Adults who have lost a leg above the knee need a prosthetic knee that they can trust on stairs, ramps and rough ground. Many of our customers travel or work far from mains power. The knee must support a wearer who stands on it while it is bent, swing easily once he rolls over his toe, and suit slow and brisk walking without being reset. By hand, without tools, he must be able to choose between walking, a knee that stays held, and a knee that moves freely for cycling. Clothing must not change that choice. The clinic sets the resistances with hand keys.

We are a mid-sized maker of orthopaedic components with machining, assembly and test benches. Regular suppliers cover castings, forgings, mouldings, composites, electronics, springs, grinding, heat treatment and coatings.

| Target | Value |
|---|---|
| User weight | up to 125 kg |
| Bending moment when held | 125 N m, straight to 65° |
| Toe load | full weight, 40 mm ahead of the knee axis, no damage |
| Flexion | at least 105° |
| Height | at most 310 mm, of which 55 mm above the knee axis |
| Width and depth, straight | at most 85 mm each |
| Mass | at most 1.5 kg |
| Use away from mains | 30 days |
| Environment | -10 to 50 °C, rain, sweat, dust |
| Strength | ISO 10328, level P6, 3 million cycles |
| Upper connection | adult four-sided pyramid on the socket |
| Lower connection | 30 mm shin tube |
| Volume | 800 a year |
| Factory cost | at most €900 |

The designer's answer:

**Holding 125 N m inside a shin**

The hard case is a heavy wearer standing on a bent knee. 125 kg is 1,226 N, and with the knee 100 mm ahead of the load line that makes 123 N m, so the 125 N m target is a real event. The opposite case is toe-off: 1,226 N at 40 mm pushes the knee past straight with 49 N m.

A motorised valve with sensors would serve the walking well, but it needs a battery that lasts 30 days, and its electronics would eat into the €900. A friction brake at 30 mm radius would need 125 / 0.03 = 4.2 kN of rubbing force, its grip would change with wear, and its drag doesn't rise with walking speed. Oil through an orifice does that by itself. I choose a passive hydraulic knee.

A four-bar linkage would add stability near straight, but at 60° it still needs the same damper, and it brings more pivots to pay for. One axis is enough. A rotary vane damper would sit neatly on that axis, but its straight edges and corners are hard to seal, and a held knee must not creep. A linear cylinder has round seals that I can buy.

The cylinder stands in the shin, between a pivot 53 mm above the underside and a crank pin on the thigh side. The knee axis is at 230 mm. The crank pin lies 12 mm behind and 7.6 mm above it, a radius of 14.2 mm. The damper's lever is 11.5 mm at straight, peaks at 14.2 mm near 37° and is still 12.5 mm at 65°. A 20 mm crank would lower the pressure but stretch the stroke from 22 to about 31 mm.

At straight the damper carries 125,000 / 11.5 = 10.9 kN. A 25 mm bore with a 10 mm rod has 412 mm², so the oil stands at 264 bar. A 20 mm bore would need about 460 bar, above the 450 bar rating of the plugs that close my drillings. A relief poppet in the piston opens at 275 bar, which caps the force at 11.3 kN.

The rod runs right through. A single rod would push 1.7 cm³ of oil into a reservoir at every full bend; this one displaces none. The compensator only serves temperature: 19 cm³ × 0.00106 × 30 K = 0.6 cm³ each way. It can take 0.95 and feed 1.14 cm³.

The cylinder is 7075 aluminium. Where the wall is a plain tube, 3.4 mm round the 26.2 mm seal bore, 275 bar gives about 120 MPa of hoop stress. The mode lever's notch thins it locally to 2.5 mm and the flexion adjuster's hole to 2.1 mm, and the drillings raise the stress too, so the block needs a pressure test. In stance the oil pushes straight on the base and its pivot eye, so the M28 thread doesn't carry that load. The chromed steel rod sees about 290 MPa in its M8 × 1 stud (11,340 N / 39 mm²). At relief the two 12 × 10 mm knee bushes bear 47 MPa, and the 10 mm bushes of the damper's pins just under 60 MPa. The 12 mm knee axle bends at roughly 460 MPa at its flats, so it is hardened 420 stainless.

**Telling toe-off from a stumble**

A brake that senses body weight stays on until the leg is unloaded, and then the swing starts late. What marks toe-off is load ahead of the knee. So the straight knee stands on a sprung plunger under the front lip of the head. The lip bears on it with an effective lever of about 25 mm. The spring, 64 N/mm compressed by 6 mm, gives 384 N × 25 mm = 9.6 N m. At 1,226 N the load line need pass only 8 mm ahead of the axis to sink it. That is the top setting, and a nut lowers it to about 6.4 N m for lighter wearers.

After 0.25 mm of gap and 0.4 mm of lap, a pin in the plunger's tail opens the stance valve in the cylinder. That valve is a pressure-balanced spool which its spring keeps shut, so support is the state at rest. A dashpot ignores short knocks and then holds the valve open for the start of swing. The plunger points at the lower pivot, so the damper's small swing barely changes the gap. At 3° past straight a bumper takes over, and at 5° the metal rim.

With the stance valve shut, oil passes only a notched needle, and the loaded knee yields slowly. A mode spool adds the other two states: down, it lets a poppet seat and the knee is held against bending; up, it opens a free port. Its tab comes out through the left of the rear cover. It slides only after it has been pulled 3 mm outward, so a trouser leg can't shift it. Extension has its own check ball and needle, and in the last 17° or so a ring on the piston closes the main port to cushion the stop. A coil spring of 2 mm wire helps the shin forward with about 64 N at straight, rising to about 117 N at full flexion.

**Frame, skin and process**

The shell is both structure and outside. I estimate a peak near 235 MPa at the pivot holes at relief, to be confirmed by test. That is about the yield of a common cast aluminium, so casting is out. A forging die for 800 pieces a year would still leave all the machining to do. The shell is therefore turned from 7075 bar and milled through its open back, with belly walls of 3.3 mm. In steel it would weigh almost three times as much. The head is milled from the same alloy, with a spherical seat and four M8 screws for the pyramid. A slit collar with one M6 bolt grips the tube.

The cylinder's passages are drilled from outside and closed with 14 expander plugs. That suits a milled block and replaces every hose. There are no cables. Small valve pieces are turned, and ground where they seal by fit. Cover, pad, caps and bumper are injection moulded in simple tools. Bushes, seals, expander plugs, standard screws and spring plungers are bought.

**Putting it together**

The damper is built, filled under vacuum and tested as a unit. Its rod eye is pinned into the head, and head and damper go into the shell from the rear. The axle and lower pin slide in and are locked by set screws. Then a long key through the hollow toe plunger sets the gap over the valve stem. In the clinic, two screws free the cover, and the three adjusters face the rear. The toe threshold is set with a 3 mm key on the bent knee.

**Against the brief**

- User weight, and ISO 10328 P6 for 3 million cycles: to be tested, with a fatigue test of the toe spring.
- Held moment: reached with the relief valve as set, but not yet shown for service; the strength of the pieces at the relief pressure is to be tested. Relief gives 130 N m at straight and 141 at 65°. The margin at straight is only 4 %, so each valve is set on the bench, and the error of that setting and the force that its spring loses with heat and age must be worked out and kept within the margin.
- Toe load: to be tested; the metal rim backs the bumper.
- Flexion: met, 120°.
- Height: met, 276 mm, with 46 above the axis.
- Width and depth: met, about 75 mm each, over the caps and from pad to cover.
- Mass: met. The design figure is 1,141 g, well under the limit.
- Mains: met, there is no supply.
- Connections: met, pyramid receiver above and 30 H8 bore below.
- Hand selection and key adjustment: met. Slow and brisk walking, stairs, ramps and rough ground: to be tested.
- Environment: not met in the cold until the stance valve's dashpot is changed; the rest is to be tested. The compensator covers the range.
- Volume and cost: not shown. The machine hours for each knee must be worked out against 800 a year, and priced with material, bought pieces, outside work, assembly and bench tests against €900. Leaving out electronics, cutting from bar and buying seals and bushes serve it.

Two weak spots stay open until the buyer has said whether they will do. At 90° the relief yields at 92 N m, and deeper still at less, so a deeply bent knee sinks under full weight. Near full flexion the crank is almost at dead centre, and the extension spring hardly lifts the shin. One other must be cured before release. In the cold the dashpot closes slowly: I estimate 1.8 s at -10 °C against 0.8 s at 20 °C, and rely on swing pressure to shut the valve sooner. A knee that lands with the valve open gives way, so the dashpot needs a one-way bypass that only the swing pressure opens, to shut the valve before heel strike, tested from -10 to 50 °C. A quicker dashpot wouldn't do: shut within a swing of about 0.4 s at -10 °C, it would hold for only 0.4 × 0.8 / 1.8 = 0.18 s at 20 °C, too short for the bend. The bypass's opening pressure has still to be worked out, above what the valve's spring makes in the dashpot and below what the swing makes at -10 °C; the model doesn't have the bypass yet.

The toe spring works at every step. A break would lower the threshold and could free a loaded knee, and no thicker wire fits round the plunger. Set to 13.6 N m, it would reach about 1,250 MPa at the rim. So the spring is shot-peened, and the housing's thread ends where the nut stands at 9.6 N m. There the spring sees 1,250 × 7.3 / 10.7 = 850 MPa at the bumper, compressed by 7.3 mm instead of 10.7, and about 960 MPa if an overload reaches the rim. I take 930 MPa as the endurance limit of shot-peened wire, so the spring still needs its own fatigue test. Heavy wearers get no more than 9.6 N m.

design.py (build123d, millimetres) builds the pieces and their assembly, and ends with product, the parts list, where each made piece names the folder of its shop programs. Its other words: bodies: what moves as one, the first standing still; joins: how the copies of a body hold; joints: a tree, each at 0 in the pose drawn; after: joints that move first; holds_by: the pair that keeps a setting, or hand, or load; stops: copies that meet at the end of a range; loops: pins that close a linkage; couples: gears, screws, belts and cables; followers: pushed along until they touch; springs: their two ends; order: each copy with the way it comes from, and how far; show: about six seconds of the product at work; stands: false if it is held, hung or bolted down; mounted: what a wall, door or bench holds; part_of: the larger machine; carries: the load of its use; yearly: how many are made in a year; spec: the ratings, loads, sizes and flows of such a product; turn: leaves its place by turning; drives: what moves each axis; tolerances: datums, sizes and fits that matter, by piece. Part 1 of 3:

FILE: design.py
"""Single-axis hydraulic prosthetic knee whose stance lock is released by toe load. +x is the rear, y the knee axis."""
import functools
import math

from build123d import *


# ---------------------------------------------------------------- axes
KNEE_Z = 230
PIVOT_Z = 53  # lower damper pivot, on the shin's axis
CRANK = (12, 7.6)  # upper damper pin, behind and above the knee axis
FLEXION, HYPER = 120, 3  # past straight, toe load sinks the plunger until the head meets the bumper
USER_KG = 125
STANCE_NM = 125  # bending moment that the locked knee holds, from straight to 65 degrees; beyond it a relief valve yields
DAMPER_L = math.hypot(CRANK[0], KNEE_Z + CRANK[1] - PIVOT_Z)
DAMPER_LEAN = math.degrees(math.asin(CRANK[0] / DAMPER_L))
STROKE = DAMPER_L - (KNEE_Z - PIVOT_Z - math.hypot(*CRANK))
ARM = (KNEE_Z - PIVOT_Z) * CRANK[0] / DAMPER_L  # the damper's lever on the straight knee
OVERTRAVEL = (1.2, 1.5)  # of the piston, past full flexion and past the straight knee

# ---------------------------------------------------------------- shell; outlines are corners (a, b) or (a, b, radius)
COLLAR_R, COLLAR_CHAMFER = 17.7, 1.2
TUBE_D, TUBE_DEPTH = 30, 30  # adult shin tube, bore 30 H8
SKIN = [(COLLAR_R, 25.6, 12), (28.8, 47.1, 135), (34.1, 74.8, 60), (30.7, 150.4, 900), (37.4, 247.2, 22.5), (29.2, 255.5)]
LUG_R, LUG_Z, LUG_HALF, LUG_EDGE, LUG_ROOT = 29.5, (3.8, 19.2), 10.5, 3, 2
LUG_BLEND_X, LUG_BLEND_R = 18, 12
BOLT_AT, BOLT_SEAT, BOLT_CHAMFER = (21, 11.8), 9.5, 0.4
SLIT_W, SLIT_SAW_D, SLIT_AT = 2, 50, (37, 11)
RIM_SLOPE, EAR_R = 11.4, 16.3  # the rim falls to the rear and runs into the ear
BACK_EDGE = [(12, 211.7, 58), (12.6, 195.6, 23), (17.3, 184.7, 6), (-0.2, 123.1, 100), (16.2, 81.1, 90), (35.6, 51.5)]
VENTS = [
    [(-12.2, 200.6, 1.1), (-14.1, 186.9, 1.1), (-11.85, 186.6, 1.1), (-9.95, 200.3, 1.1)],
    [(-6.7, 198.6, 1.3), (-8, 183.5, 40), (-12.1, 173.8, 5), (-12.1, 169.7, 1.1), (-9.9, 169.5, 1.1), (-5, 184.5, 70), (-3.6, 198.4, 1.3)],
    [(0.3, 193.7, 1.1), (-2.4, 178, 70), (-9.9, 155.3, 8), (-9.4, 147.1, 1.1), (-7.2, 147, 1.1), (2.4, 179, 90), (3.9, 188.5, 8), (2.4, 193.7, 1.1)],
]
VENT_FLOOR = 24
EAR_GAP, BELLY_GAP, SCREW_GAP, VENT_GAP, CALF_GAP, THROAT_GAP = 21.8, 26.2, 25, 26.8, 27.3, 28.3  # half widths of the room inside
# A ledge across the front is both stops: the bumper sits on it, and the head's skirts land flat under it at full flexion
LEDGE_X, LEDGE_Z, LEDGE_R, LANDING_X, LANDING_L = -18.5, 235.5, 6.5, -25, 14
ROOM_FLOOR = [(29.7, 50), (29.7, 168, 200), (33, 222, 60), (33, 256)]
ROOM_SIDE = [(BELLY_GAP, 62, 17.5), (BELLY_GAP, 95, 12), (CALF_GAP, 102, 12), (CALF_GAP, 146, 12), (SCREW_GAP, 153, 12), (SCREW_GAP, 161, 12), (VENT_GAP, 166, 12), (VENT_GAP, 194, 12),
             (THROAT_GAP, 202, 12), (THROAT_GAP, 210, 9), (EAR_GAP, 217.5, 9), (EAR_GAP, LEDGE_Z, 8)]  # the walls stay thick at the cover's fixings and at the ears
ROOM_FILLET = 6
CORE_D, CORE_Z = 36, 59.5  # drilled from the top
RELIEF_D, RELIEF_Z, HOLLOW_STEPS = 27.4, 44, [(35, 33), (39, 36)]  # above the tube's shoulder the cone is hollow: diameter and floor
BELLY_Z, BELLY_R, BELLY_FLOOR = 75, 30.4, 61.5  # a sphere hollows the belly's walls to 3.3
BOWL_Z, BOWL_R, BOWL_WALL, BOWL_FILLET, BOWL_TILT, BOWL_RISE = 63, 28.3, 4, 8, 30, 20  # lightens the cone in front of the pivot pin; its wall leans toward the open back
CONE_SLOT, CONE_SLOT_AT, CONE_SLOT_DEPTH = (29, 17), -8.5, 27  # under the same lean: it drains the bowl, and lightens the cone between the set screws
EYE_SLOT, EYE_POCKET_L, EYE_POCKET_R = 20.4, 24.4, 6.1  # for the damper's lower eye
CAP_D, CAP_FLOOR = 25.6, 32
CAP_GROOVE_D, CAP_GROOVE_W = 26.6, 1  # takes the cap's bead
TICK_D, TICK_DEPTH = 1, 0.15
PIVOT_RECESS_D, PIVOT_SEAT = 11, 23
NOTCH_W, NOTCH_END, NOTCH_FLOOR = 2.2, 7.4, 26
LOCK_Y, LOCK_BORE_D, LOCK_BORE_X = 13.2, 5, 11  # set screws that keep the pivot pin from turning
LOCK_SPOT_X, LOCK_CLEAR_D = 23, 4.2  # the mouth is a spot face, on which the drill starts square
LIP_GAP, BUMPER_SUNK, BUMPER_T, BUMPER_R, BUMPER_X, BUMPER_HALF = 3, 6, 4.2, 29.8, -19, 19.5  # the bumper stands a little out of the rim
BUMPER_PLAY, BUMPER_PEGS, PEG_D, PEG_L = 0.5, [(-22.5, -14), (-22.5, 14)], 3, 4  # room to bulge, and pegs
BUMPER_NOTCH = (-22.3, 11)  # round the toe shoe: centre and width

# ---------------------------------------------------------------- head, about the knee axis
DOME_AT, DOME_R, DOME_TOP, DOME_TILT = (5, 15), 36.7, 29.5, 4
CHEEK = 19.5
DISC_AT, DISC_D, DISC_T, DISC_RECESS_D = (4.2, 7.2), 34.4, 3, 35.6
DISC_FACE = EAR_GAP - 0.1  # the discs are graded by thickness to keep this side play
DOWEL_AT, DOWEL_L, DOWEL_DEPTH, DOWEL_HOLE_D = (-1.5, 13.7), 10, 7.3, 8.1
HUB_R, HUB_FILLET = 19.3, 6.5
BACK_X = 29.3
SKIRT = [(-1, -8), (11.5, -24.8, 1.5), (14.7, -25.2, 1.5), (BACK_X, 0, 75)]
SKIRT_BEVEL = [(12.6, -20.3), (18, -18.7)]  # the tip is bevelled at 45 degrees below this line
FORK_SLOT, FORK_ROOF, FORK_SLOPE = 17.4, 8.5, 30  # over the crank pin
FORK_OPEN = (-40, 22)  # at the lip's level the fork is open right through, for the toe unit and for lightness
# Receiver for the adult four-sided pyramid: spherical seat, pocket and four M8 set screws
SEAT_R, SEAT_D = 30, 32
POCKET_W, POCKET_R, POCKET_DEPTH = 24, 3.5, 18
WELL_D, WELL_DEPTH = 22, 4  # lightens the pocket's floor
FLARE_W, FLARE = 29, 14  # the pocket widens to its floor, so that the pyramid tilts 7 degrees each way
GRUB_TILT, GRUB_AT, GRUB_L, GRUB_PROUD, GRUB_NOTCH, GRUB_TAP = 15, (24.3, 24.6), 18, 1, 9, 15  # 18 long, they fill their threads when tight on the pyramid
GRUB_SUNK, REAR_GRUB_IN = {90: 0, 180: 0, 270: 0, 0: 1}, 1.5  # right, front, left; the rear one sits in the flat back, and is turned in flush with it
GRUB_BOSS_R, GRUB_BOSS_Y, GRUB_BOSS_FILLET = 6.2, 24.6, 3.1  # under the arcs: the side threads are whole for 11 mm
ARC_R, ARC_DOME_R, ARC_END_R, ARC_PLAY = 25, 37.1, 31.1, 0.1
ARC_CORNER, ARC_RISE = 63, 18  # where the wing leaves the arc, and its slope
ARC_FRONT = [(-19.2, 22.8), (-9.2, 20.9)]  # still clear of the rim when the head's lip meets it
ARC_STOP = [(12.1, 24.9), (BACK_X, 32.6)]  # closes on the shell's back edge at full flexion, and carries no load
ARC_SCREWS, ARC_SEAT, ARC_TAP, ARC_DRILL = [(-5.6, 30.1), (18.2, 32.4)], 24.5, 6, 9

# ---------------------------------------------------------------- knee axle and pivots
# Each pin is ground to f7 and slips into reamed holes. Axle and pivot pin are locked by two M4 set screws on flats, the crank pin by a spring pin through the rod eye.
# Under 60 N m the bushes of the damper's pins bear 27 MPa and those of the knee 22; at the relief pressure 60 and 47.
AXLE_D, AXLE_HALF, AXLE_TAP = 12, CAP_FLOOR + 0.1, 11
PIN_D, PIN_PLAY, PIN_END_D, CRANK_PIN_L, PIVOT_HALF = 10, 0.03, 8, 40, 25.4
FLAT_DEPTH, FLAT_W, LOCK_SCREW_L = 0.5, 4.2, 6
HEAD_LOCK_Y, HEAD_LOCK_TILT, HEAD_LOCK_TAP = 13.5, 30, 9
BUSH_WALL, BUSH_L, THRUST_WASHER, CROSS_PIN = 1, 10, (10.2, 15, 1), (2, 14)  # wrapped composite bushes, and PTFE washers beside the rod eye
BUSH_OD, KNEE_BUSH_OD = PIN_D + 2 * BUSH_WALL, AXLE_D + 2 * BUSH_WALL
EYE_R, EYE_W, BASE_EYE_R, BASE_EYE_W = 7.5, FORK_SLOT - 2 * THRUST_WASHER[2] - 0.2, 8.5, 2 * BUSH_L - 1  # the ends of its bushes keep the base's eye off the shell

# ---------------------------------------------------------------- toe unit, z along it from the head's lip
# Toe load above the spring's preload sinks it, and the sprung pin in its tail presses on the stance valve's stem.
# The bumper takes only what comes after that, so neither its set nor the wear of a bush can close the gap over the stem.
TOE_X, TOE_LEAN, TOE_TRAVEL, RELEASE_GAP = -22, 6.5, 2.5, 0.25  # it points at the lower pivot, so the damper's swing keeps the gap
TOE_D, TOE_TOP, TOE_DATUM, TOE_COLLAR, TOE_HEX = 8, -3, -15.6, (13, 2), (6.8, 13)
TOE_HOUSING_D, TOE_HOUSING_END, TOE_FLANGE, TOE_PLAY, TOE_SEAT_L, TOE_BUSH_L = 16.8, -57.5, (20, -11), 0.05, 22, 8
TOE_SPRING = dict(wire=2.8, outer=14, active_coils=7, free_length=39.5, fitted_length=33.5)  # shot-peened
TOE_THREAD, TOE_NUT_L, TOE_TURNS = (15, 0.5, 6.4), 5, (-4, 0)  # the thread ends at the nut's top setting, which spares the spring
SHOE_D, SHOE_SKIRT, SHOE_KEY_D, SHOE_CROWN, SHOE_TOUCH = 10, 2, 3.6, 50, 2.5  # the lip rolls on the crown, and always bears over the plunger's end
LIFT_D, LIFT_L, LIFT_PIN_D, LIFT_STROKE, LIFT_NUT_T = 5, 18, 2.4, 2.3, 2.5  # a spring plunger: it sets the gap, and a nut locks it
LIFT_KEY_D = 3  # on the bent knee a long key reaches its socket through shoe and toe plunger

# ---------------------------------------------------------------- plastics
CAP_SKIN, CAP_RISE, CAP_CENTRE_D, CAP_WALL, CAP_RIB, CAP_EDGE = 36.2, 1.3, 19.5, 1.3, 0.9, 0.4
SQUEEZE, BARB = 0.2, 0.4  # of soft plugs: on the diameter, and a side beyond the hole
PAD_Z, PAD_HALF, PAD_T, PAD_EDGE = 215, (12.6, 30), 1.8, 1
PAD_PEGS, PAD_PEG_D = (196, 212, 228), 4
COVER_ROWS = [(54, 29.6, 28.5), (67, 33.3, 30.5), (79, 35.2, 32.3), (91, 36.3, 32.1), (103, 36.4, 32), (115, 35.4, 31.9), (127, 33.3, 32.1), (138, 30.5, 32.7), (150, 25.6, 35.8), (161, 19.4, 41.5), (174, 10, 50)]  # z, crown, radius
COVER_WALL, COVER_TOP = 1.8, [(0, 161.8), (40, 159.4)]
COVER_EAR_AT, COVER_EAR_D, COVER_EAR_X, COVER_SEAT_X, COVER_TAP = (27.4, 157.3), 8, 13, 12, 11  # the screws' heads stand out of the ears
COVER_HOLE_D, COVER_BORE_D, COVER_EAR_EDGE = 3.4, 6.4, 0.4  # for an M3 cap screw: ISO 273 and DIN 974
COVER_PEG_AT, COVER_PEG_X, COVER_PEG_D, CRUSH_RIB = (28.5, 92), 7, 2.85, 0.5
PEG_SPOT_X, PEG_SPOT_W, PEG_SPOT_L = 11.1, 3.6, 4.5  # each peg's hole starts on a spot face that is open to the room
WINDOW_Y, WINDOW_Z = (-23.3, -18.4), (83.8, 107.7)

# ---------------------------------------------------------------- damper, z along it from the lower pivot
# Flexion: lower chamber, flexion ball (its adjuster sets the lift), lock poppet, mode spool, and from there to the upper chamber
#   locked: the poppet is seated; free: by the free port; walking: by the stance needle, and by the stance valve while that is open.
# Extension, in every mode: upper chamber, cushion port and jet, extension needle, extension ball, lower chamber.
# The stance valve is a balanced spool that its spring keeps shut, so stance support is the state at rest, and no leak or pressure of a loaded knee can open it.
#   Its dashpot lets 0.1 s of toe load open it, but not a knock; it then stays open for up to 0.8 s, whether the knee bends or not.
#   The pressure of the forward swing acts under the spool, and shuts it before the heel strikes.
# A poppet in the piston limits the pressure in every mode and at every angle.
# Every thread of the damper but the adjusters' has thread lock; all ports are drilled before the bores that they meet are finished.
BORE_D, ROD_D, STEP_D, STEP_Z, ROOF_Z = 25, 10, 25.6, 46, 83  # the low ports lie in the wider step, clear of the piston's seal
MOUTH_Z, FOOT_Z, BLOCK_Z, SHOULDER_Z, DECK_Z, BOSS_Z = 11, 21.5, 81.5, 87, 99.5, 109
NECK_R, TUBE_R, BLOCK_Y, FOOT_Y, FACE_X, REAR_X, DECK_X, DECK_FRONT = 15.6, 16.5, 24, 23.2, 12.6, 15.5, 9, -19
RIB_APEX, RIB_R, RIB_FILLET = (-27.8, 13.2), 7.3, 8.2  # round the compensator
BOSS_X, BOSS_R, DECK_FILLET = -17, 8.6, 4.2  # round the stance valve
SPOOL_CORNER_R = 4  # behind the mode spool, where the block swings nearest to the cover
HOLLOWS, HOLLOW_R = [(-1, (-25, -7.5), (33.5, 51.5)), (1, (-3.2, 20), (48, 66)), (1, (-3.2, 20), (16, 36))], 4.2  # side, x and z: they lighten the blocks down to the tube
END_THREAD, END_TAP = 28, 6  # M28 x 1; the stance load goes from the oil straight into the base, and doesn't pass it
BASE_Z, LOCK_RING_D, LOCK_RING_SLOT = 8.3, 33, (4, 1)  # the base goes home on the seal bore's shoulder, is turned back less than half a turn until its eye lies across the block, and is locked there
END_SEAL_D, END_GROOVE, BACK_UP_T, END_SLACK = 26.2, (23.8, 3.1), 1, 0.25  # wherever the base ends up, ring and back-up ring lie 1.8 or more past the cone
PISTON_Z, PISTON_D = (68.5, ROOF_Z - OVERTRAVEL[1]), 24.8
PISTON_L = PISTON_Z[1] - PISTON_Z[0]
PISTON_SPIGOT, PISTON_SEAL, PISTON_NECK = 2.5, 5, (22, 7.3)
CUSHION_RING, SPIRAL_RING = (22.1, BORE_D - 0.04, 4), (21.2, 24.5, 0.55)  # an unslit bronze ring floats on the piston's neck, under a retaining ring
SLIPPER_T, SLIPPER_W, SLIDE_CORD, SLIDE_GROOVE = 0.8, 2.2, 1.8, (2.3, 2.4)  # PTFE slipper on an O-ring; groove depth and width
SPRING_SEAT_Z, TOWER_D, TOWER_Z = 25.5, 18.1, round(PISTON_Z[0] - STROKE - OVERTRAVEL[0], 1)  # tower and piston spigot keep the spring off the bore
MAIN_SPRING = dict(wire=2, outer=23.3, active_coils=7, free_length=72, fitted_length=PISTON_Z[0] + PISTON_SPIGOT - SPRING_SEAT_Z)
BASE_SEAL_Z, BASE_BORE_Z, BASE_FILLET, BASE_STUB_D = 22.95, 7.6, 3.2, 24.4
DRAIN_D, DRAIN_Z, FELT = 1.5, 7.4, (1.7, 3)  # the room under the lower rod breathes and drains through a felt plug
ROD_BUSH, WIPER, WIPER_Z = (ROD_D, 12, 8), (ROD_D, 14, 2), 96.8
ROD_BUSHES, ROD_SEALS = (ROOF_Z, TOWER_Z - ROD_BUSH[2]), (93.2, 35)  # both bushes run in the oil
LOWER_ROD_L, UPPER_ROD_L, ROD_PILOT_L, STUD_L = 37, 44.5, 2.6, 11.5
ROD_NECK_D, ROD_NECK_L, ROD_FLATS, EYE_THREAD, EYE_STUD_L, NUT_T = 9, 7, 7, 8, 17.5, 4  # M8 x 1: it sets the piston's place, and takes up all tolerances
ROD_EYE_L, ROD_EYE_SHANK, ROD_EYE_FOOT = 45, 9, (12, 17)
# Passages are drilled from outside and closed by expander plugs
PORT_D, EXPANDER_D, EXPANDER_L = 2.2, 3, 3.4
LONG_PORT, WIDE_START = 30, (2.5, 25)  # the longer ones are stepped, so that no drill cuts more than 12 diameters
VALVES_Y, FLEXION_Z, RETURN_Z, EXTENSION_Z, STANCE_Y, LINK_AT = 17.5, 28.3, 42, 72, 12.7, (-10.9, 91.1)
LOW_PORT_X, RISER_X, RETURN_PORT_X = -9.6, -4.2, -0.3
INLET_Z, WALKING_Z, FREE_Z = 57.6, 63.5, 67  # the spool's three ports, all radial
FILL_X, FILL_TAP, TOP_PORT_Z, STANCE_OUT = -3, 6.5, 81.8, (-5.3, 10.1)
GALLERY_AT, NODE_AT = (-2.1, 18.4), (-6.8, 18.2)
CUSHION_PORT_Z, JET_Z, JET_Y, JET_D = 77.3, 82.6, 13.8, 0.5
# Small seals pass their threads freely, and meet a cone before their bore
FINE_GROOVE, LEAD_IN = (1.5, 1.4), 0.35  # for 1 mm cord: off the bore's diameter, and width
SCREW_D, SCREW_PITCH, SCREW_TAP, SCREW_BORE = 7, 0.5, 5, 5  # M7 x 0.5: the three adjusters and the check plugs
ADJUSTER_MOUTH, ADJUSTER_TURNS, ADJUSTER_THREAD, ADJUSTER_L = (7.2, 2.6), (-1, 2), 3, 9.25  # set one turn open; all face the rear, under the cover
RETAINER_D, RETAINER_L, RETAINER_DEPTH, RETAINER_OFFSET = 1.5, 10, 1.6, 2.8  # a pin across the mouth stops each when it is fully open; its hole runs through, for a punch
NEEDLE_SEAT = 16.3  # under the face
EXTENSION_NEEDLE = (2.5, 0.25, 2.2)  # seat, slope, length
EXTENSION_NOTCH_DEPTH, EXTENSION_NOTCH_LEAD = 0.5, 0.6  # a 90 degree notch across its cones: screwed home, it still lets the knee extend and the oil reach the compensator
STANCE_NEEDLE, NEEDLE_PLAY = (3, 0, 2.7), 0.01  # a plain plug, ground to its reamed seat
NOTCH_DEPTH, NOTCH_SLOPE = 0.08, 10  # a 90 degree notch in the plug is the throttle: under 60 N m the knee sinks at 2 (shut), 40 (as set) to 150 degrees a second
BALL_D, BALL_ROOM, BALL_SEAT, BALL_LIFT = 3, (4, 11.2), 16.6, 1  # depths from the start of the thread
BLEED_OFFSET, BLEED_DEPTH = 1, 0.6  # the jet's drill nicks the flexion ball's seat, so that no pressure stays shut in behind the lock poppet
CHECK_SPRING = dict(wire=0.2, outer=2.5, active_coils=7, free_length=5.8, fitted_length=4.5)
LOCK_SEAT_D, LOCK_LIFT, LOCK_HEAD, LOCK_NECK, LOCK_BLADE = 3, 0.6, (4, 1.7), (1.2, 1.8), 1.4  # the pressure seats the lock poppet; the spool lifts it once the knee is unloaded
LOCK_SPRING = dict(wire=0.35, outer=3, active_coils=5, free_length=6.6, fitted_length=4)
# The stance valve is a cartridge in the roof, leaning forward; its sizes run along it from the roof
VALVE_X, VALVE_LEAN, VALVE_FACE, VALVE_OUTLET = -12.5, 12, 24.5, (5, -0.7)
VALVE_STEPS = [(9.2, 1.8, 4.1), (10, 6.2, 11), (10.8, 12.9, 16.6)]  # bore, its floor, and the sleeve's O-ring in it: no ring passes a port
VALVE_THREAD, SLEEVE_ENDS, SLEEVE_HEAD_D, SLEEVE_NECK = (12, 0.5, 5), (2.4, 40.5), 14, (8.5, 5.8, 9.5)
VALVE_D, VALVE_PLAY, VALVE_LAP, VALVE_TRAVEL = 6, 0.01, 0.4, 1.2
GALLERY, GALLERY_HOLE_D, VALVE_WAIST, VALVE_HOLLOW_D, VALVE_HOLE_D = (6.9, 7.55, 2.5), 2, (5, 2), 3.4, 1.8
VALVE_ROOM, VALVE_VENT, VALVE_SHANK_D = (7.7, 13), (1.2, 14), 5.6  # the spring's room is vented to the compensator
DASHPOT_D, DASHPOT_FLOOR, DASHPOT_L, DASHPOT_GAP = 10.5, 25.7, 4.5, 0.035  # 4.7 N s/mm at 20 C
STEM_D, STEM_SEAL, STEM_TOP, VALVE_CAP_HEX = 3.5, (1.8, 37), 47, (10, 41.3, 44)
VALVE_SPRING = dict(wire=0.6, outer=7.3, active_coils=8, free_length=19.4, fitted_length=13.9)
POPPET_X, POPPET_SEAT_D, POPPET_Z, POPPET_HEAD, POPPET_LIFT, RELIEF_SCREW_L = 6.6, 0.9, 1.2, (3, 1.6), 0.6, 4
RELIEF_OUTLET_D, RELIEF_OUTLET_Y = 1.5, 2  # drilled beside the poppet's room, and open to it all along
RELIEF_SPRING = dict(wire=0.55, outer=3.1, active_coils=6, free_length=7.9, fitted_length=6)
LOCKED_BAR = round(STANCE_NM * 1e4 / (ARM * math.pi / 4 * (BORE_D**2 - ROD_D**2)))
RELIEF_BAR = 275  # set on the bench by the relief screw
SPOOL_X, SPOOL_Y, SPOOL_D, SPOOL_END_D, MODE_STEP = 8, -18, 6, 5, 3  # down: locked; middle: walking; up: free
SPOOL_SEAL, SPOOL_RAMP, SPOOL_WAIST_D, SPOOL_LAND, SPOOL_TOP = 50.8, (58.2, 60), 3.2, (64.6, 71.4), 82.5
SPOOL_CONE_Z, BYPASS = 55.9, (1.6, 2.8, 63)  # the lower O-ring passes the ports untouched; a groove beside the land balances it
GLAND_THREAD, GLAND_ROOM, GLAND_TOP, GLAND_CLEAR_D = (9, 0.5, 3.5), (7.4, 74.6, 76.5), 83.5, 9.5
LIGHT_SQUEEZE = 0.12  # of the O-ring that a light spring must move
LEVER_T, LEVER_Z, LEVER_FLOOR, LEVER_NOTCH_X, LEVER_NOTCH_R, LEVER_ROOT_R, LEVER_CHAMFER = 6, 37.5, 15.3, -0.9, 1.6, 1, 0.7
# A tooth on the lever lies in one of three slots. The tab slides only while it is pulled 3 mm outward, against the plunger in the lever's tail; pressing on it seats the tooth.
GATE_SWING, GATE_SLOT, GATE_X, TOOTH_T, TOOTH_X, TOOTH_H = 8.5, (1.5, 1.1), 10.5, 1.3, (2.5, 7.5), 0.7
LEVER_TAIL, LEVER_SIDE, DETENT_X = -7.3, -4.5, -4.35
TAB_END, TAB_Y, TAB_R = 20.7, (-2.8, -0.8), 1.5
# The compensator stands behind the extension needle, where the pressure is always low. From 20 C it takes 0.95 cm3 (oil to 67 C), and feeds 1.14 cm3: 0.6 for -10 C, the rest in reserve.
COMP_AT, COMP_D, COMP_TOP, COMP_TRAVEL, COMP_PISTON_L, COMP_CORD = (-16.5, 14.2), 11, 73.5, (-10, 12), 7, 1.5
COMP_MOUTH, COMP_CAP_Z, COMP_VENT_D = (12, 4.9), (23.4, 26), 3.2
CIRCLIP_T, CIRCLIP_GROOVE, CIRCLIP_SLOT = 1, 12.5, 1.1  # DIN 472, 12 x 1
COMP_Z = COMP_TOP - COMP_TRAVEL[1] - COMP_PISTON_L
COMP_SPRING = dict(wire=1, outer=10, active_coils=12, free_length=56, fitted_length=COMP_Z - COMP_CAP_Z[1])


# ================================================================ drawing aids
def sin(a):
    return math.sin(math.radians(a))


def cos(a):
    return math.cos(math.radians(a))


def tan(a):
    return math.tan(math.radians(a))


def path(corners, closed=False):
    """Lines and tangent arcs through corners (a, b) or (a, b, radius)."""
    spots, runs = [Vector(c[0], c[1]) for c in corners], []
    for k, corner in enumerate(corners):
        here = spots[k]
        if len(corner) < 3 or not closed and k in (0, len(corners) - 1):
            runs.append((here, None, here))
            continue
        back, on = (spots[k - 1] - here).normalized(), (spots[(k + 1) % len(spots)] - here).normalized()
        half, r = math.acos(back.dot(on)) / 2, corner[2]
        runs.append((here + back * (r / math.tan(half)), here + (back + on).normalized() * (r / math.sin(half) - r), here + on * (r / math.tan(half))))
    edges = []
    for (start, mid, end), after in zip(runs, runs[1:] + (runs[:1] if closed else [None])):
        if mid is not None:
            edges.append(Edge.make_three_point_arc(start, mid, end))
        if after and (after[0] - end).length > 1e-6:
            edges.append(Edge.make_line(end, after[0]))
    return edges


def outline(corners):
    face = Face(Wire(path(corners, closed=True)))
    return face if face.normal_at().Z > 0 else -face


def mirrored(half):
    """Both halves of an outline that is symmetric about its second axis."""
    return half + [(-c[0], *c[1:]) for c in reversed(half)]


def side(y):
    """The side view (x, z) at y; its normal is -y."""
    return Plane.XZ.offset(-y)


def turned(profile, plane=Plane.XY):
    """A half section (radius, height) revolved about the plane's normal."""
    with BuildPart() as part:
        with BuildSketch(Plane.XZ):
            add(outline(profile))
        revolve(axis=Axis.Z)
    return plane * part.part


def bore(at, along, *steps, chamfer=0):
    """A stepped hole from a point: (diameter, depth to which it runs), ..."""
    profile, top = [(0, 0)], 0
    for d, depth in steps:
        profile += [(d / 2 + chamfer, 0), (d / 2, chamfer)] if chamfer and not top else [(d / 2, top)]
        profile.append((d / 2, depth))
        top = depth
    return turned(profile + [(0, top)], Plane(at, z_dir=along))


def cut(*tools):
    for tool in tools:
        add(tool, mode=Mode.SUBTRACT)


def groove(d, root, z, width):
    """Four corners of a seal groove in a half section that runs upward."""
    return [(d / 2, z - width / 2), (root / 2, z - width / 2), (root / 2, z + width / 2), (d / 2, z + width / 2)]


def hexagon(flats):
    with BuildSketch() as sketch:
        RegularPolygon(flats / 2, 6, major_radius=False)
    return sketch.sketch.face()


def socket(flats, top, depth, way=-1):
    """A broached hexagon socket with its pilot hole."""
    plane = Plane((0, 0, top), x_dir=(1, 0, 0), z_dir=(0, 0, way))
    with BuildPart() as tool:
        with BuildSketch(plane):
            RegularPolygon(flats / 2, 6, major_radius=False)
        extrude(amount=depth)
        add(bore(plane.origin, plane.z_dir, (flats, depth + 0.5)))
    return tool.part


# ================================================================ shell
LIP = Plane((0, 0, (EAR_R + LIP_GAP) / cos(RIM_SLOPE)), x_dir=(cos(RIM_SLOPE), 0, -sin(RIM_SLOPE)), z_dir=(sin(RIM_SLOPE), 0, cos(RIM_SLOPE)))  # the underside of the head's front, about the knee axis
BUMPER_SEAT = Plane(Pos(0, 0, KNEE_Z) * LIP.offset(-BUMPER_SUNK).location)
TOE_AXIS = Plane((TOE_X, 0, KNEE_Z + LIP.origin.Z - TOE_X * tan(RIM_SLOPE)), x_dir=(cos(TOE_LEAN), 0, sin(TOE_LEAN)), z_dir=(-sin(TOE_LEAN), 0, cos(TOE_LEAN)))
SHELL_PROFILE = [(COLLAR_R - COLLAR_CHAMFER, 0), (COLLAR_R, COLLAR_CHAMFER), (COLLAR_R, LUG_Z[0]), (LUG_R, LUG_Z[0], LUG_EDGE), (LUG_R, LUG_Z[1], LUG_EDGE), (COLLAR_R, LUG_Z[1], LUG_ROOT), *SKIN]
TUBE_BORE = [(TUBE_D / 2 + 0.6, 0), (TUBE_D / 2, 0.6), (TUBE_D / 2, TUBE_DEPTH), (RELIEF_D / 2, TUBE_DEPTH), (RELIEF_D / 2, HOLLOW_STEPS[0][1]),
             *((d / 2, z) for (d, floor), (_, top) in zip(HOLLOW_STEPS, HOLLOW_STEPS[1:] + [(0, RELIEF_Z)]) for z in (floor, top))]
BOWL = Plane((0, 0, BOWL_Z), x_dir=(0, 1, 0), z_dir=(sin(BOWL_TILT), 0, cos(BOWL_TILT)))  # its y points forward


def rim_z(x):
    return KNEE_Z + EAR_R / cos(RIM_SLOPE) - x * tan(RIM_SLOPE)


def radius_at(profile, z):
    return next(e.intersect(Axis((0, z, 0), (1, 0, 0))).vertices()[0].X for e in path(profile) if (e @ 0).Y <= z <= (e @ 1).Y)


def skin_r(z):
    return radius_at(SHELL_PROFILE[5:], z)


def side_edge():
    """The shell's rim, ear and back edge, seen from the side."""
    x, z = BACK_EDGE[0][0], BACK_EDGE[0][1] - KNEE_Z
    touch = math.degrees(math.atan2(z, x) + math.acos(EAR_R / math.hypot(x, z)))
    half = (90 - RIM_SLOPE - touch) / 2
    ear = (EAR_R / cos(half) * cos(touch + half), KNEE_Z + EAR_R / cos(half) * sin(touch + half), EAR_R)
    return [(-40, rim_z(-40)), ear, *BACK_EDGE]


def behind_shell():
    return outline(side_edge() + [(50, BACK_EDGE[-1][1]), (50, 265), (-40, 265)])


def lug_plan():
    """Collar and clamp lug, seen from below."""
    touch = math.degrees(math.atan2(LUG_HALF, LUG_BLEND_X) + math.acos(COLLAR_R / math.hypot(LUG_BLEND_X, LUG_HALF)))
    half = (180 - touch) / 2
    flank = [(LUG_R + 3, LUG_HALF), (LUG_BLEND_X, LUG_HALF, LUG_BLEND_R), (-COLLAR_R, COLLAR_R * tan(half), COLLAR_R)]
    return outline(flank + [(c[0], -c[1], *c[2:]) for c in reversed(flank)])


@functools.cache
def shell_room():
    """The room for head and damper: open to the rear, its floor following the skin."""
    with BuildPart() as room:
        with BuildSketch(Plane.YZ):
            add(outline(mirrored(ROOM_SIDE)))
        extrude(amount=45, both=True)
        with BuildSketch(Plane.YZ):
            add(outline(ROOM_FLOOR + [(60, ROOM_FLOOR[-1][1]), (60, ROOM_FLOOR[0][1])]))
        revolve(axis=Axis.Z, revolution_arc=180, mode=Mode.SUBTRACT)
        floor = [e for f in room.faces() if f.bounding_box().max.X < 0 for e in f.edges()]
        fillet([e for e in floor if sum(e.is_same(o) for o in floor) == 1], ROOM_FILLET)
    return room.part


def bowl():
    """A segment of a sphere with a rounded rim, open toward the back."""
    with BuildPart() as room:
        with BuildSketch(BOWL) as plan:
            Circle(BOWL_R)
            with Locations((0, BOWL_WALL)):
                Rectangle(2 * BOWL_R, BOWL_R, align=(Align.CENTER, Align.MIN), mode=Mode.INTERSECT)
            fillet(plan.vertices().group_by(Axis.Y)[0], BOWL_FILLET)
        extrude(amount=BOWL_RISE)
        half = split(plan.sketch, bisect_by=Plane.XZ, keep=Keep.BOTTOM, mode=Mode.PRIVATE)
        revolve(half, axis=Axis(BOWL.origin, BOWL.y_dir), revolution_arc=180)
    return room.part


def belly():
    with BuildPart() as room:
        with Locations((0, 0, BELLY_Z)):
            Sphere(BELLY_R)
        split(bisect_by=Plane.XY.offset(BELLY_FLOOR))
        fillet(room.faces().filter_by(GeomType.PLANE)[0].edges(), BOWL_FILLET)
    return room.part


def cone_slot():
    with BuildSketch() as slot:
        with Locations((0, CONE_SLOT_AT)):
            SlotOverall(*CONE_SLOT, rotation=90)
    return slot.sketch.face()


def landing_pocket():
    """Squares the ledge's underside where the skirts land; seen from the back."""
    return outline(mirrored([(EAR_GAP, LEDGE_Z - LANDING_L, LEDGE_R), (EAR_GAP, LEDGE_Z, LEDGE_R)]))


def bumper_outline(play=0, back=BUMPER_X, corner=1.5):
    with BuildSketch() as segment:
        Circle(BUMPER_R + play)
        with Locations((back, 0)):
            Rectangle(2 * BUMPER_R, 2 * (BUMPER_HALF + play), align=(Align.MAX, Align.CENTER), mode=Mode.INTERSECT)
        fillet(segment.vertices(), corner)
    return segment.sketch.face()


def bumper_seat():
    return bumper_outline(BUMPER_PLAY, LEDGE_X / 2, 3.2)


def toe_flange(play=0):
    with BuildSketch() as flange:
        SlotOverall(TOE_FLANGE[0] + play, TOE_HOUSING_D + play, rotation=90)
    return flange.sketch.face()


def tick_line():
    """Centre line (x, y) of the index mark behind each axle cap."""
    r = skin_r(KNEE_Z) + TICK_D / 2 - TICK_DEPTH
    return [(x, math.sqrt(r * r - x * x)) for x in (CAP_D / 2 - 0.5, EAR_R + 0.8)]


@functools.cache
def make_shell():
    with BuildPart() as shell:
        with BuildSketch(Plane.XZ):
            add(outline([*SHELL_PROFILE, (CORE_D / 2, SKIN[-1][1]), (CORE_D / 2, CORE_Z), (0, CORE_Z), (0, RELIEF_Z), *reversed(TUBE_BORE)]))
        revolve(axis=Axis.Z)
        with BuildSketch():  # the clamp lug is what stays of a turned ring
            Circle(LUG_R + 2)
            add(lug_plan(), mode=Mode.SUBTRACT)
        extrude(amount=LUG_Z[1] + LUG_ROOT + 0.2, mode=Mode.SUBTRACT)
        with BuildSketch(side(0)):
            add(behind_shell())
        extrude(amount=45, both=True, mode=Mode.SUBTRACT)
        cut(shell_room(), belly(), bowl())
        with BuildSketch(BOWL.offset(BOWL_RISE)):
            add(cone_slot())
        extrude(amount=-BOWL_RISE - CONE_SLOT_DEPTH, mode=Mode.SUBTRACT)
        with BuildSketch(Plane.YZ.offset(LANDING_X)):
            add(landing_pocket())
        extrude(amount=20, mode=Mode.SUBTRACT)
        with Locations((LEDGE_X, 0, LEDGE_Z - LANDING_L)):  # between the ears the room is open to the top
            Box(60, 2 * EAR_GAP, 40, align=(Align.MIN, Align.CENTER, Align.MIN), mode=Mode.SUBTRACT)
        with BuildSketch(BUMPER_SEAT):
            add(bumper_seat())
        extrude(amount=BUMPER_SUNK, mode=Mode.SUBTRACT)
        with BuildSketch(TOE_AXIS):  # the toe unit's seat is open to the rear
            add(toe_flange(4 * TOE_PLAY))
        extrude(amount=TOE_FLANGE[1], mode=Mode.SUBTRACT)
        cut(bore(TOE_AXIS.origin, -TOE_AXIS.z_dir, (TOE_HOUSING_D + TOE_PLAY, TOE_SEAT_L)))
        cut(*(bore(BUMPER_SEAT.from_local_coords(at), -BUMPER_SEAT.z_dir, (PEG_D, PEG_L + 0.5)) for at in BUMPER_PEGS))
        with BuildSketch(Plane.XY.offset(RELIEF_Z)):
            RectangleRounded(EYE_POCKET_L, EYE_SLOT, EYE_POCKET_R)
        extrude(amount=CORE_Z - RELIEF_Z, mode=Mode.SUBTRACT)
        for s in (-1, 1):
            out = (0, s, 0)
            with BuildSketch(side(s * VENT_FLOOR)):
                add([outline(v) for v in VENTS])
            extrude(amount=15, dir=out, mode=Mode.SUBTRACT)
            with BuildSketch(side(s * NOTCH_FLOOR)):
                with Locations((NOTCH_END / 2, PIVOT_Z)):
                    SlotOverall(NOTCH_END, NOTCH_W)
            extrude(amount=10, dir=out, mode=Mode.SUBTRACT)
            floor = (0, s * CAP_FLOOR, KNEE_Z)
            cut(bore(floor, out, (CAP_GROOVE_D, CAP_GROOVE_W), (CAP_D, 10)), bore(floor, (0, -s, 0), (KNEE_BUSH_OD, 12), chamfer=0.6))
            cut(bore((0, s * PIVOT_SEAT, PIVOT_Z), out, (PIVOT_RECESS_D, 15)), bore((0, s * PIVOT_SEAT, PIVOT_Z), (0, -s, 0), (PIN_D, PIVOT_SEAT)))
            cut(bore((LOCK_BORE_X, s * LOCK_Y, PIVOT_Z), (1, 0, 0), (LOCK_CLEAR_D, LOCK_SPOT_X - LOCK_BORE_X), (LOCK_BORE_D, 25)), bore((LOCK_BORE_X, s * LOCK_Y, PIVOT_Z), (-1, 0, 0), (4, LOCK_BORE_X)))
            cut(bore((COVER_SEAT_X, s * COVER_EAR_AT[0], COVER_EAR_AT[1]), (-1, 0, 0), (3, COVER_TAP), (2.5, COVER_TAP + 1.5)))
            cut(bore((COVER_PEG_X - 1, s * COVER_PEG_AT[0], COVER_PEG_AT[1]), (1, 0, 0), (PEG_D, 10)))
            with BuildSketch(Plane.YZ.offset(PEG_SPOT_X)):
                with Locations((s * (COVER_PEG_AT[0] - PEG_SPOT_L / 2), COVER_PEG_AT[1])):
                    SlotCenterToCenter(PEG_SPOT_L, PEG_SPOT_W)
            extrude(amount=5, mode=Mode.SUBTRACT)
            a, b = (Vector(x, s * y, KNEE_Z) for x, y in tick_line())
            cut(bore(a, b - a, (TICK_D, (b - a).length)))
        cut(*(bore((-25, 0, z), (-1, 0, 0), (PAD_PEG_D, 15)) for z in PAD_PEGS))
        x, z = BOLT_AT  # M6: head on the right, thread in the left lug
        cut(bore((x, 20, z), (0, -1, 0), (11, 20 - BOLT_SEAT), (6.6, 20), (6, 35)), bore((x, -LUG_HALF - 1, z), (0, 1, 0), (6, 3), chamfer=1 + BOLT_CHAMFER))
        cut(bore((SLIT_AT[0], -SLIT_W / 2, SLIT_AT[1]), (0, 1, 0), (SLIT_SAW_D, SLIT_W)))
    return shell.part


# ================================================================ head
RECEIVER = Plane((DOME_AT[0], 0, DOME_AT[1]), x_dir=(cos(DOME_TILT), 0, -sin(DOME_TILT)), z_dir=(sin(DOME_TILT), 0, cos(DOME_TILT)))
LANDING_HALF = EAR_GAP - LEDGE_R - 0.3
FLARE_R, FLARE_H = POCKET_R + (FLARE_W - POCKET_W) / 2, (FLARE_W - POCKET_W) / 2 / tan(FLARE)
HEAD_BORES, HEAD_LOCK = [((0, 0), AXLE_D), (CRANK, BUSH_OD)], (cos(HEAD_LOCK_TILT), 0, -sin(HEAD_LOCK_TILT))
ROOF = Plane((CRANK[0], 0, CRANK[1]), x_dir=(cos(FORK_SLOPE), 0, sin(FORK_SLOPE)), z_dir=(-sin(FORK_SLOPE), 0, cos(FORK_SLOPE))).offset(FORK_ROOF)


def grub_plane(turn):
    """The spot face of a pyramid set screw: its normal points out, its x up."""
    out = Vector(cos(GRUB_TILT), 0, sin(GRUB_TILT))
    at = Vector(GRUB_AT[0], 0, GRUB_AT[1]) - out * (GRUB_PROUD + GRUB_SUNK[turn])
    return Plane(RECEIVER.location * Rot(0, 0, turn) * Plane(at, x_dir=(-sin(GRUB_TILT), 0, cos(GRUB_TILT)), z_dir=out).location)

def grub_notch():
    return outline([(-GRUB_NOTCH / 2, -GRUB_NOTCH / 2, GRUB_NOTCH / 2), (12, -GRUB_NOTCH / 2), (12, GRUB_NOTCH / 2), (-GRUB_NOTCH / 2, GRUB_NOTCH / 2, GRUB_NOTCH / 2)])


def head_profile(landing=False):
    """With the landing, the skirt's front is raised so that it lies flat under the shell's ledge at full flexion."""
    lip = lambda x: (x, LIP.origin.Z - x * tan(RIM_SLOPE))
    flat = [tuple(Vector(x, 0, LEDGE_Z - KNEE_Z).rotate(Axis.Y, -FLEXION))[::2] for x in (-8, LANDING_X + 0.7)]
    with BuildSketch() as profile:
        add(outline([lip(-35), lip(0), *(flat if landing else SKIRT[:1]), *SKIRT[1:], (BACK_X, 50), (-35, 50)]))
        with Locations(DISC_AT):
            Circle(HUB_R)
        fillet([v for v in profile.vertices() if abs(math.dist((v.X, v.Y), DISC_AT) - HUB_R) < 1e-4 and v.X < DISC_AT[0]], HUB_FILLET)
    return profile.sketch.face()


def arc_seat(play=0, boss=False):
    """What is cut from each side of the dome to take a stop arc; near the cheek it leaves the boss of the side set screw."""
    x, z = DOME_AT[0] + ARC_R * cos(ARC_CORNER), DOME_AT[1] + ARC_R * sin(ARC_CORNER) - play
    at = tuple(grub_plane(90).origin)[::2]
    with BuildSketch() as seat:
        with Locations(DOME_AT):
            Circle(ARC_R - play)
        Polygon((DOME_AT[0] - ARC_R + play, DOME_AT[1]), (DOME_AT[0] - ARC_R + play, -35), (45, -35), (45, z + (45 - x) * tan(ARC_RISE)), (x - 10, z - 10 * tan(ARC_RISE)), align=None)
        if boss:
            with Locations(at):
                Circle(GRUB_BOSS_R + play, mode=Mode.SUBTRACT)
            fillet([v for v in seat.vertices() if abs(math.dist((v.X, v.Y), at) - GRUB_BOSS_R - play) < 1e-4 and abs(math.dist((v.X, v.Y), DOME_AT) - ARC_R + play) < 1e-4], GRUB_BOSS_FILLET - play)
    return seat.sketch.face()


def fork_front():
    return outline([(x, s * FORK_SLOT / 2) for s in (-1, 1) for x in FORK_OPEN[::-s]])


@functools.cache
def make_head():
    with BuildPart() as sides:
        for landing, half in ((False, 40), (True, LANDING_HALF)):
            with BuildSketch(side(0)):
                add(head_profile(landing))
            extrude(amount=half, both=True)
    with BuildPart() as head:
        with BuildSketch(Plane(RECEIVER.origin, x_dir=RECEIVER.x_dir, z_dir=(0, -1, 0))):
            add(outline([(0, -60), (DOME_R, -60), (DOME_R, DOME_R, DOME_R), (0, DOME_R)]))
        revolve(axis=Axis(RECEIVER.origin, RECEIVER.z_dir))
        split(bisect_by=RECEIVER.offset(DOME_TOP), keep=Keep.BOTTOM)
        add(sides.part, mode=Mode.INTERSECT)
        with Locations(RECEIVER.offset(DOME_TOP + math.sqrt(SEAT_R**2 - SEAT_D**2 / 4))):
            Sphere(SEAT_R, mode=Mode.SUBTRACT)
        with BuildSketch(RECEIVER.offset(DOME_TOP)):
            RectangleRounded(POCKET_W, POCKET_W, POCKET_R)
        extrude(amount=FLARE_H - POCKET_DEPTH, mode=Mode.SUBTRACT)
        with BuildSketch(RECEIVER.offset(DOME_TOP - POCKET_DEPTH)):
            RectangleRounded(FLARE_W, FLARE_W, FLARE_R)
        extrude(amount=FLARE_H, taper=FLARE, mode=Mode.SUBTRACT)
        cut(bore(RECEIVER.offset(DOME_TOP - POCKET_DEPTH).origin, -RECEIVER.z_dir, (WELL_D, WELL_DEPTH)))
        for turn in GRUB_SUNK:
            face = grub_plane(turn)
            with BuildSketch(face):
                add(grub_notch())
            extrude(amount=15, mode=Mode.SUBTRACT)
            cut(bore(face.origin, -face.z_dir, (8, GRUB_TAP - GRUB_SUNK[turn])))
        with BuildSketch(ROOF):
            Rectangle(120, FORK_SLOT)
        extrude(amount=-60, mode=Mode.SUBTRACT)
        with BuildSketch(LIP):
            add(fork_front())
        extrude(amount=-40, mode=Mode.SUBTRACT)
        a, b = (Vector(x, 0, z) for x, z in SKIRT_BEVEL)
        down = (b - a).normalized().rotate(Axis.Y, 90)
        for s in (-1, 1):
            out, inward = (0, s, 0), (0, -s, 0)
            for y, boss in ((GRUB_BOSS_Y, False), (CHEEK, True)):
                with BuildSketch(side(s * y)):
                    add(arc_seat(boss=boss))
                extrude(amount=20, dir=out, mode=Mode.SUBTRACT)
            with BuildSketch(Plane(a + Vector(out) * CHEEK, z_dir=down + Vector(out))):
                Circle(15)
            extrude(amount=10, mode=Mode.SUBTRACT)
            cut(bore((DISC_AT[0], s * (DISC_FACE - DISC_T), DISC_AT[1]), out, (DISC_RECESS_D, DISC_T)))
            cut(bore((DOWEL_AT[0], s * (DISC_FACE - DISC_T), DOWEL_AT[1]), inward, (DOWEL_HOLE_D, DOWEL_DEPTH), chamfer=0.3))
            cut(*(bore((x, s * CHEEK, z), inward, (3, ARC_TAP), (2.5, ARC_DRILL)) for x, z in ARC_SCREWS))
            cut(*(bore((x, s * (DISC_FACE - DISC_T), z), inward, (d, CHEEK), chamfer=0.3) for (x, z), d in HEAD_BORES))
            cut(bore((0, s * HEAD_LOCK_Y, 0), HEAD_LOCK, (4, AXLE_D / 2 + HEAD_LOCK_TAP), (LOCK_BORE_D, 40)))
    return head.part


def arc_outline(boss=False):
    (x0, z0), (x1, z1) = ARC_FRONT
    (x2, z2), (x3, z3) = ARC_STOP
    with BuildSketch() as arc:
        add(arc_seat(ARC_PLAY, boss))
        Polygon((2 * x0 - x1, 2 * z0 - z1), (x1, z1), DISC_AT, (x2, z2), (x3, z3), (x3, 50), (2 * x0 - x1, 50), align=None, mode=Mode.INTERSECT)
        with Locations(DOME_AT):
            Circle(ARC_END_R, mode=Mode.INTERSECT)
        with Locations(DISC_AT):
            Circle(HUB_R + 0.3, mode=Mode.SUBTRACT)
    return arc.sketch.faces().sort_by(SortBy.AREA)[-1]


def make_stop_arc_left():
    with BuildPart() as arc:
        for y, boss in ((CHEEK, True), (GRUB_BOSS_Y + ARC_PLAY, False)):
            with BuildSketch(side(-y)):
                add(arc_outline(boss))
            extrude(amount=20)
        with Locations((DOME_AT[0], 0, DOME_AT[1])):
            Sphere(ARC_DOME_R, rotation=(0, 0, 90), mode=Mode.INTERSECT)
        with BuildSketch(grub_plane(270).offset(1 - GRUB_TAP)):
            add(grub_notch())
        extrude(amount=2 * GRUB_TAP, mode=Mode.SUBTRACT)
        cut(*(bore((x, -CHEEK, z), (0, -1, 0), (3.4, ARC_SEAT - CHEEK), (6, 20)) for x, z in ARC_SCREWS))
    return arc.part


def make_stop_arc_right():
    with BuildPart() as arc:
        add(mirror(make_stop_arc_left(), about=Plane.XZ, mode=Mode.PRIVATE))
    return arc.part


DISC_PROFILE = [(0, 0), (DISC_D / 2 - 0.4, 0), (DISC_D / 2, 0.4), (DISC_D / 2, DISC_T - 0.4), (DISC_D / 2 - 0.4, DISC_T), (0, DISC_T)]
DISC_HOLES = [((x - DISC_AT[0], z - DISC_AT[1]), d + 0.2) for (x, z), d in (((0, 0), AXLE_D), (CRANK, PIN_END_D), (DOWEL_AT, PIN_END_D))]


def make_side_disc():
    with BuildPart() as disc:
        add(turned(DISC_PROFILE))
        cut(*(bore(at, (0, 0, 1), (d, DISC_T)) for at, d in DISC_HOLES))
    return disc.part


def make_extension_bumper():
    r = (PEG_D + SQUEEZE) / 2
    peg = turned([(0, 0), (r, 0), (r, -2.4), (r + 0.15, -2.6), (r - 0.3, -PEG_L), (0, -PEG_L)])  # barbed
    with BuildPart() as bumper:  # Shore 95 A; the stop behind the toe plunger, with the rim behind it at 5 degrees, where the piston still has 0.5 mm to go
        with BuildSketch():
            add(bumper_outline())
            with Locations((BUMPER_NOTCH[0] + 5, 0)):
                SlotCenterToCenter(10, BUMPER_NOTCH[1], mode=Mode.SUBTRACT)
        extrude(amount=BUMPER_T, taper=1)
        add([Pos(*at) * peg for at in BUMPER_PEGS])
    return bumper.part


# ================================================================ axle and pivot pins
def flat_x(d):
    return d / 2 - FLAT_DEPTH


def flats(d, places):
    """What is milled from a pin for its set screws."""
    with BuildPart() as tool:
        with Locations(*((flat_x(d), 0, z) for z in places)):
            Box(2, d, FLAT_W, align=(Align.MIN, Align.CENTER, Align.CENTER))
    return tool.part


def pin_profile(d, half):
    r = (d - PIN_PLAY) / 2
    return [(r - 0.4, -half), (r, 0.8 - half), (r, half - 0.8), (r - 0.4, half)]


AXLE_PROFILE, PIVOT_PROFILE, HEAD_FLATS, PIVOT_FLATS = pin_profile(AXLE_D, AXLE_HALF), pin_profile(PIN_D, PIVOT_HALF), (-HEAD_LOCK_Y, HEAD_LOCK_Y), (-LOCK_Y, LOCK_Y)
CRANK_PIN_END = [(PIN_END_D / 2, DISC_FACE - DISC_T - 0.2), (PIN_END_D / 2, CRANK_PIN_L / 2 - 0.4), (PIN_END_D / 2 - 0.4, CRANK_PIN_L / 2)]  # it shows in the disc
CRANK_PIN_PROFILE = [*((r, -z) for r, z in reversed(CRANK_PIN_END)), *pin_profile(PIN_D, CRANK_PIN_END[0][1]), *CRANK_PIN_END]
PIVOT_SOCKETS, PIVOT_HOLLOW_D, PIVOT_WEB = [(5, s * PIVOT_HALF, 3.5, -s) for s in (-1, 1)], 4.8, 6  # drilled from both ends


def make_knee_axle():
    with BuildPart() as axle:
        add(turned([(0, -AXLE_HALF), *AXLE_PROFILE, (0, AXLE_HALF)]))
        cut(flats(AXLE_D, HEAD_FLATS), *(bore((0, 0, s * AXLE_HALF), (0, 0, -s), (5, AXLE_TAP), (4.2, AXLE_HALF)) for s in (-1, 1)))
    return axle.part


def make_crank_pin():
    with BuildPart() as pin:
        add(turned([(0, -CRANK_PIN_L / 2), *CRANK_PIN_PROFILE, (0, CRANK_PIN_L / 2)]))
        cut(bore((-PIN_D, 0, 0), (1, 0, 0), (CROSS_PIN[0], 2 * PIN_D)))
    return pin.part


def make_pivot_pin():
    with BuildPart() as pin:  # through both sides of the shell, in double shear; a key turns its flats to the set screws
        add(turned([(0, -PIVOT_HALF), *PIVOT_PROFILE, (0, PIVOT_HALF)]))
        cut(*(socket(*drive) for drive in PIVOT_SOCKETS), flats(PIN_D, PIVOT_FLATS), *(bore((0, 0, s * PIVOT_WEB / 2), (0, 0, s), (PIVOT_HOLLOW_D, PIVOT_HALF)) for s in (-1, 1)))
    return pin.part


# ================================================================ toe unit
TOE_TILT = TOE_LEAN + RIM_SLOPE
TOE_LIP = Plane((0, 0, 0), x_dir=(cos(TOE_TILT), 0, -sin(TOE_TILT)), z_dir=(sin(TOE_TILT), 0, cos(TOE_TILT)))  # the head's lip, as the toe unit sees it
TOE_R, TOE_SPRING_Z = (TOE_D - PIN_PLAY) / 2, TOE_DATUM - TOE_COLLAR[1] - TOE_SPRING["fitted_length"]
TOE_END = TOE_SPRING_Z - TOE_NUT_L + TOE_TURNS[0] * TOE_THREAD[1]  # the lock nut there stops the toe nut
TOE_BORE_D, TOE_BUSH_OD, SHOE_Z = TOE_THREAD[0] - TOE_THREAD[1], TOE_D + 2 * BUSH_WALL, TOE_TOP - SHOE_SKIRT
SHOE_ROOM = (SHOE_D + 0.6, SHOE_Z - TOE_TRAVEL)
TOE_PROFILE = [(TOE_R - 0.3, TOE_END), (TOE_R, TOE_END + 0.3), *groove(2 * TOE_R, TOE_COLLAR[0], TOE_DATUM - TOE_COLLAR[1] / 2, TOE_COLLAR[1]), (TOE_R, TOE_TOP - 0.3), (TOE_R - 0.3, TOE_TOP)]
TOE_SOCKET, LIFT_HOLE = (3, TOE_TOP, 4), ((LIFT_D, 10), (4.2, 28))
TOE_NUT_PROFILE = [(TOE_THREAD[0] / 2 - 0.3, 0), (TOE_THREAD[0] / 2, 0.3), (TOE_THREAD[0] / 2, TOE_NUT_L - 0.3), (TOE_THREAD[0] / 2 - 0.3, TOE_NUT_L)]
TOE_NUT_HEX, SHOE_BORE_D = TOE_HEX[0] + 0.1, 2 * TOE_R - 0.07


def make_toe_housing():
    with BuildPart() as housing:  # its top lies flush with the bumper's seat
        with BuildSketch():
            add(toe_flange())
        extrude(amount=TOE_FLANGE[1])
        add(bore((0, 0, 0), (0, 0, -1), (TOE_HOUSING_D, -TOE_HOUSING_END)))
        split(bisect_by=TOE_LIP.offset(-BUMPER_SUNK), keep=Keep.BOTTOM)
        cut(bore((0, 0, TOE_HOUSING_END), (0, 0, 1), TOE_THREAD[::2], (TOE_BORE_D, TOE_DATUM - TOE_HOUSING_END), (TOE_BUSH_OD, SHOE_ROOM[1] - TOE_HOUSING_END), (SHOE_ROOM[0], -TOE_HOUSING_END)))
    return housing.part


def make_toe_plunger():
    with BuildPart() as plunger:
        add(turned([(0, TOE_END), *TOE_PROFILE, (0, TOE_TOP)]))
        with BuildSketch(Plane.XY.offset(TOE_END)):
            Circle(TOE_D)
            add(hexagon(TOE_HEX[0]), mode=Mode.SUBTRACT)
        extrude(amount=TOE_HEX[1], mode=Mode.SUBTRACT)
        cut(socket(*TOE_SOCKET), bore((0, 0, TOE_END), (0, 0, 1), *LIFT_HOLE, (LIFT_KEY_D, TOE_TOP - TOE_END)))
    return plunger.part


def make_toe_nut():
    with BuildPart() as nut:  # it guides the plunger's tail; the spring's load in the fine thread keeps its setting
        add(turned([(0, 0), *TOE_NUT_PROFILE, (0, TOE_NUT_L)]))
        cut(socket(TOE_NUT_HEX, TOE_NUT_L, TOE_NUT_L))
    return nut.part


def shoe_crown():
    """Centre (x, z) of the shoe's arched top, on which the lip rocks."""
    return tuple(TOE_LIP.from_local_coords((SHOE_TOUCH, 0, -SHOE_CROWN)))[::2]


def make_toe_shoe():
    with BuildPart() as shoe:  # a light press fit, so that the lip turns it square again after the plunger has been set
        add(bore((0, 0, SHOE_Z), (0, 0, 1), (SHOE_D, SHOE_D)))
        with BuildSketch(side(0)):
            with Locations(shoe_crown()):
                Circle(SHOE_CROWN)
        extrude(amount=SHOE_D, both=True, mode=Mode.INTERSECT)
        cut(bore((0, 0, SHOE_Z), (0, 0, 1), (SHOE_BORE_D, SHOE_SKIRT), (SHOE_KEY_D, SHOE_D)))
    return shoe.part


# ================================================================ caps, pad and cover
def barrel(radius):
    """The shell's side at the knee, as the axle cap sees it."""
    return bore((0, -20, -CAP_FLOOR), (0, 1, 0), (2 * radius, 40))


def cap_outside():
    with BuildPart() as raised:
        with BuildSketch():
            Circle(CAP_CENTRE_D / 2)
        extrude(amount=10, taper=1)
        add(barrel(CAP_SKIN + CAP_RISE), mode=Mode.INTERSECT)
        fillet([e for e in raised.edges() if e.bounding_box().min.Z > 1], CAP_EDGE)
        with BuildSketch():
            Rectangle(CAP_D / 2 - 0.4, CAP_RIB, align=(Align.MIN, Align.CENTER))  # index rib
        extrude(amount=10, taper=1)
        add(barrel(CAP_SKIN + CAP_RISE), mode=Mode.INTERSECT)
    with BuildPart() as cap:
        r, bead = (CAP_D + SQUEEZE) / 2, CAP_D / 2 + BARB  # the bead snaps into the shell's groove
        add(turned([(0, 0), (bead, 0), (bead, CAP_GROOVE_W - 0.4), (r, CAP_GROOVE_W - 0.1), (r, 10), (0, 10)]))
        add(barrel(CAP_SKIN), mode=Mode.INTERSECT)
        add(raised.part)
    return cap.part


def cap_inside():
    with BuildPart() as room:
        for d, radius in ((CAP_D - 3.6, CAP_SKIN - CAP_WALL), (CAP_CENTRE_D - 2 * CAP_WALL, CAP_SKIN + CAP_RISE - CAP_WALL)):
            add(turned([(0, 0), (d / 2, 0), (d / 2 - 0.3, 10), (0, 10)]) & barrel(radius))
    return room.part


def make_axle_cap():
    with BuildPart() as cap:
        add(cap_outside())
        cut(cap_inside())
    return cap.part


def knee_skin(grow=0):
    """The shell's front, about the middle of the pad."""
    rows = [(r + grow, z - PAD_Z, *rest) for r, z, *rest in [SKIN[2][:2], *SKIN[3:]]]
    return turned([(0, rows[0][1]), *rows, (0, rows[-1][1])])


def pad_outside():
    with BuildPart() as pad:
        with BuildSketch(Plane.YZ.offset(-20)):
            Ellipse(*PAD_HALF)
        extrude(amount=-25)
        add(knee_skin(PAD_T), mode=Mode.INTERSECT)
        flank = pad.faces().filter_by(GeomType.EXTRUSION)
        fillet([e for f in flank for e in f.edges() if e.bounding_box().max.X < -25], PAD_EDGE)
    return pad.part


def pad_pegs():
    """Hollow pegs whose barbs snap behind the shell's front wall."""
    r, pegs = (PAD_PEG_D + SQUEEZE) / 2, []
    for z in PAD_PEGS:
        neck = skin_r(z) - radius_at(ROOM_FLOOR, z) + 0.3
        profile = [(1, -0.5), (r, -0.5), (r, neck), (PAD_PEG_D / 2 + BARB, neck + 0.2), (r - 0.4, neck + 1.8), (1, neck + 1.8)]
        pegs.append(turned(profile, Plane((-skin_r(z), 0, z - PAD_Z), z_dir=(1, 0, 0))))
    return pegs
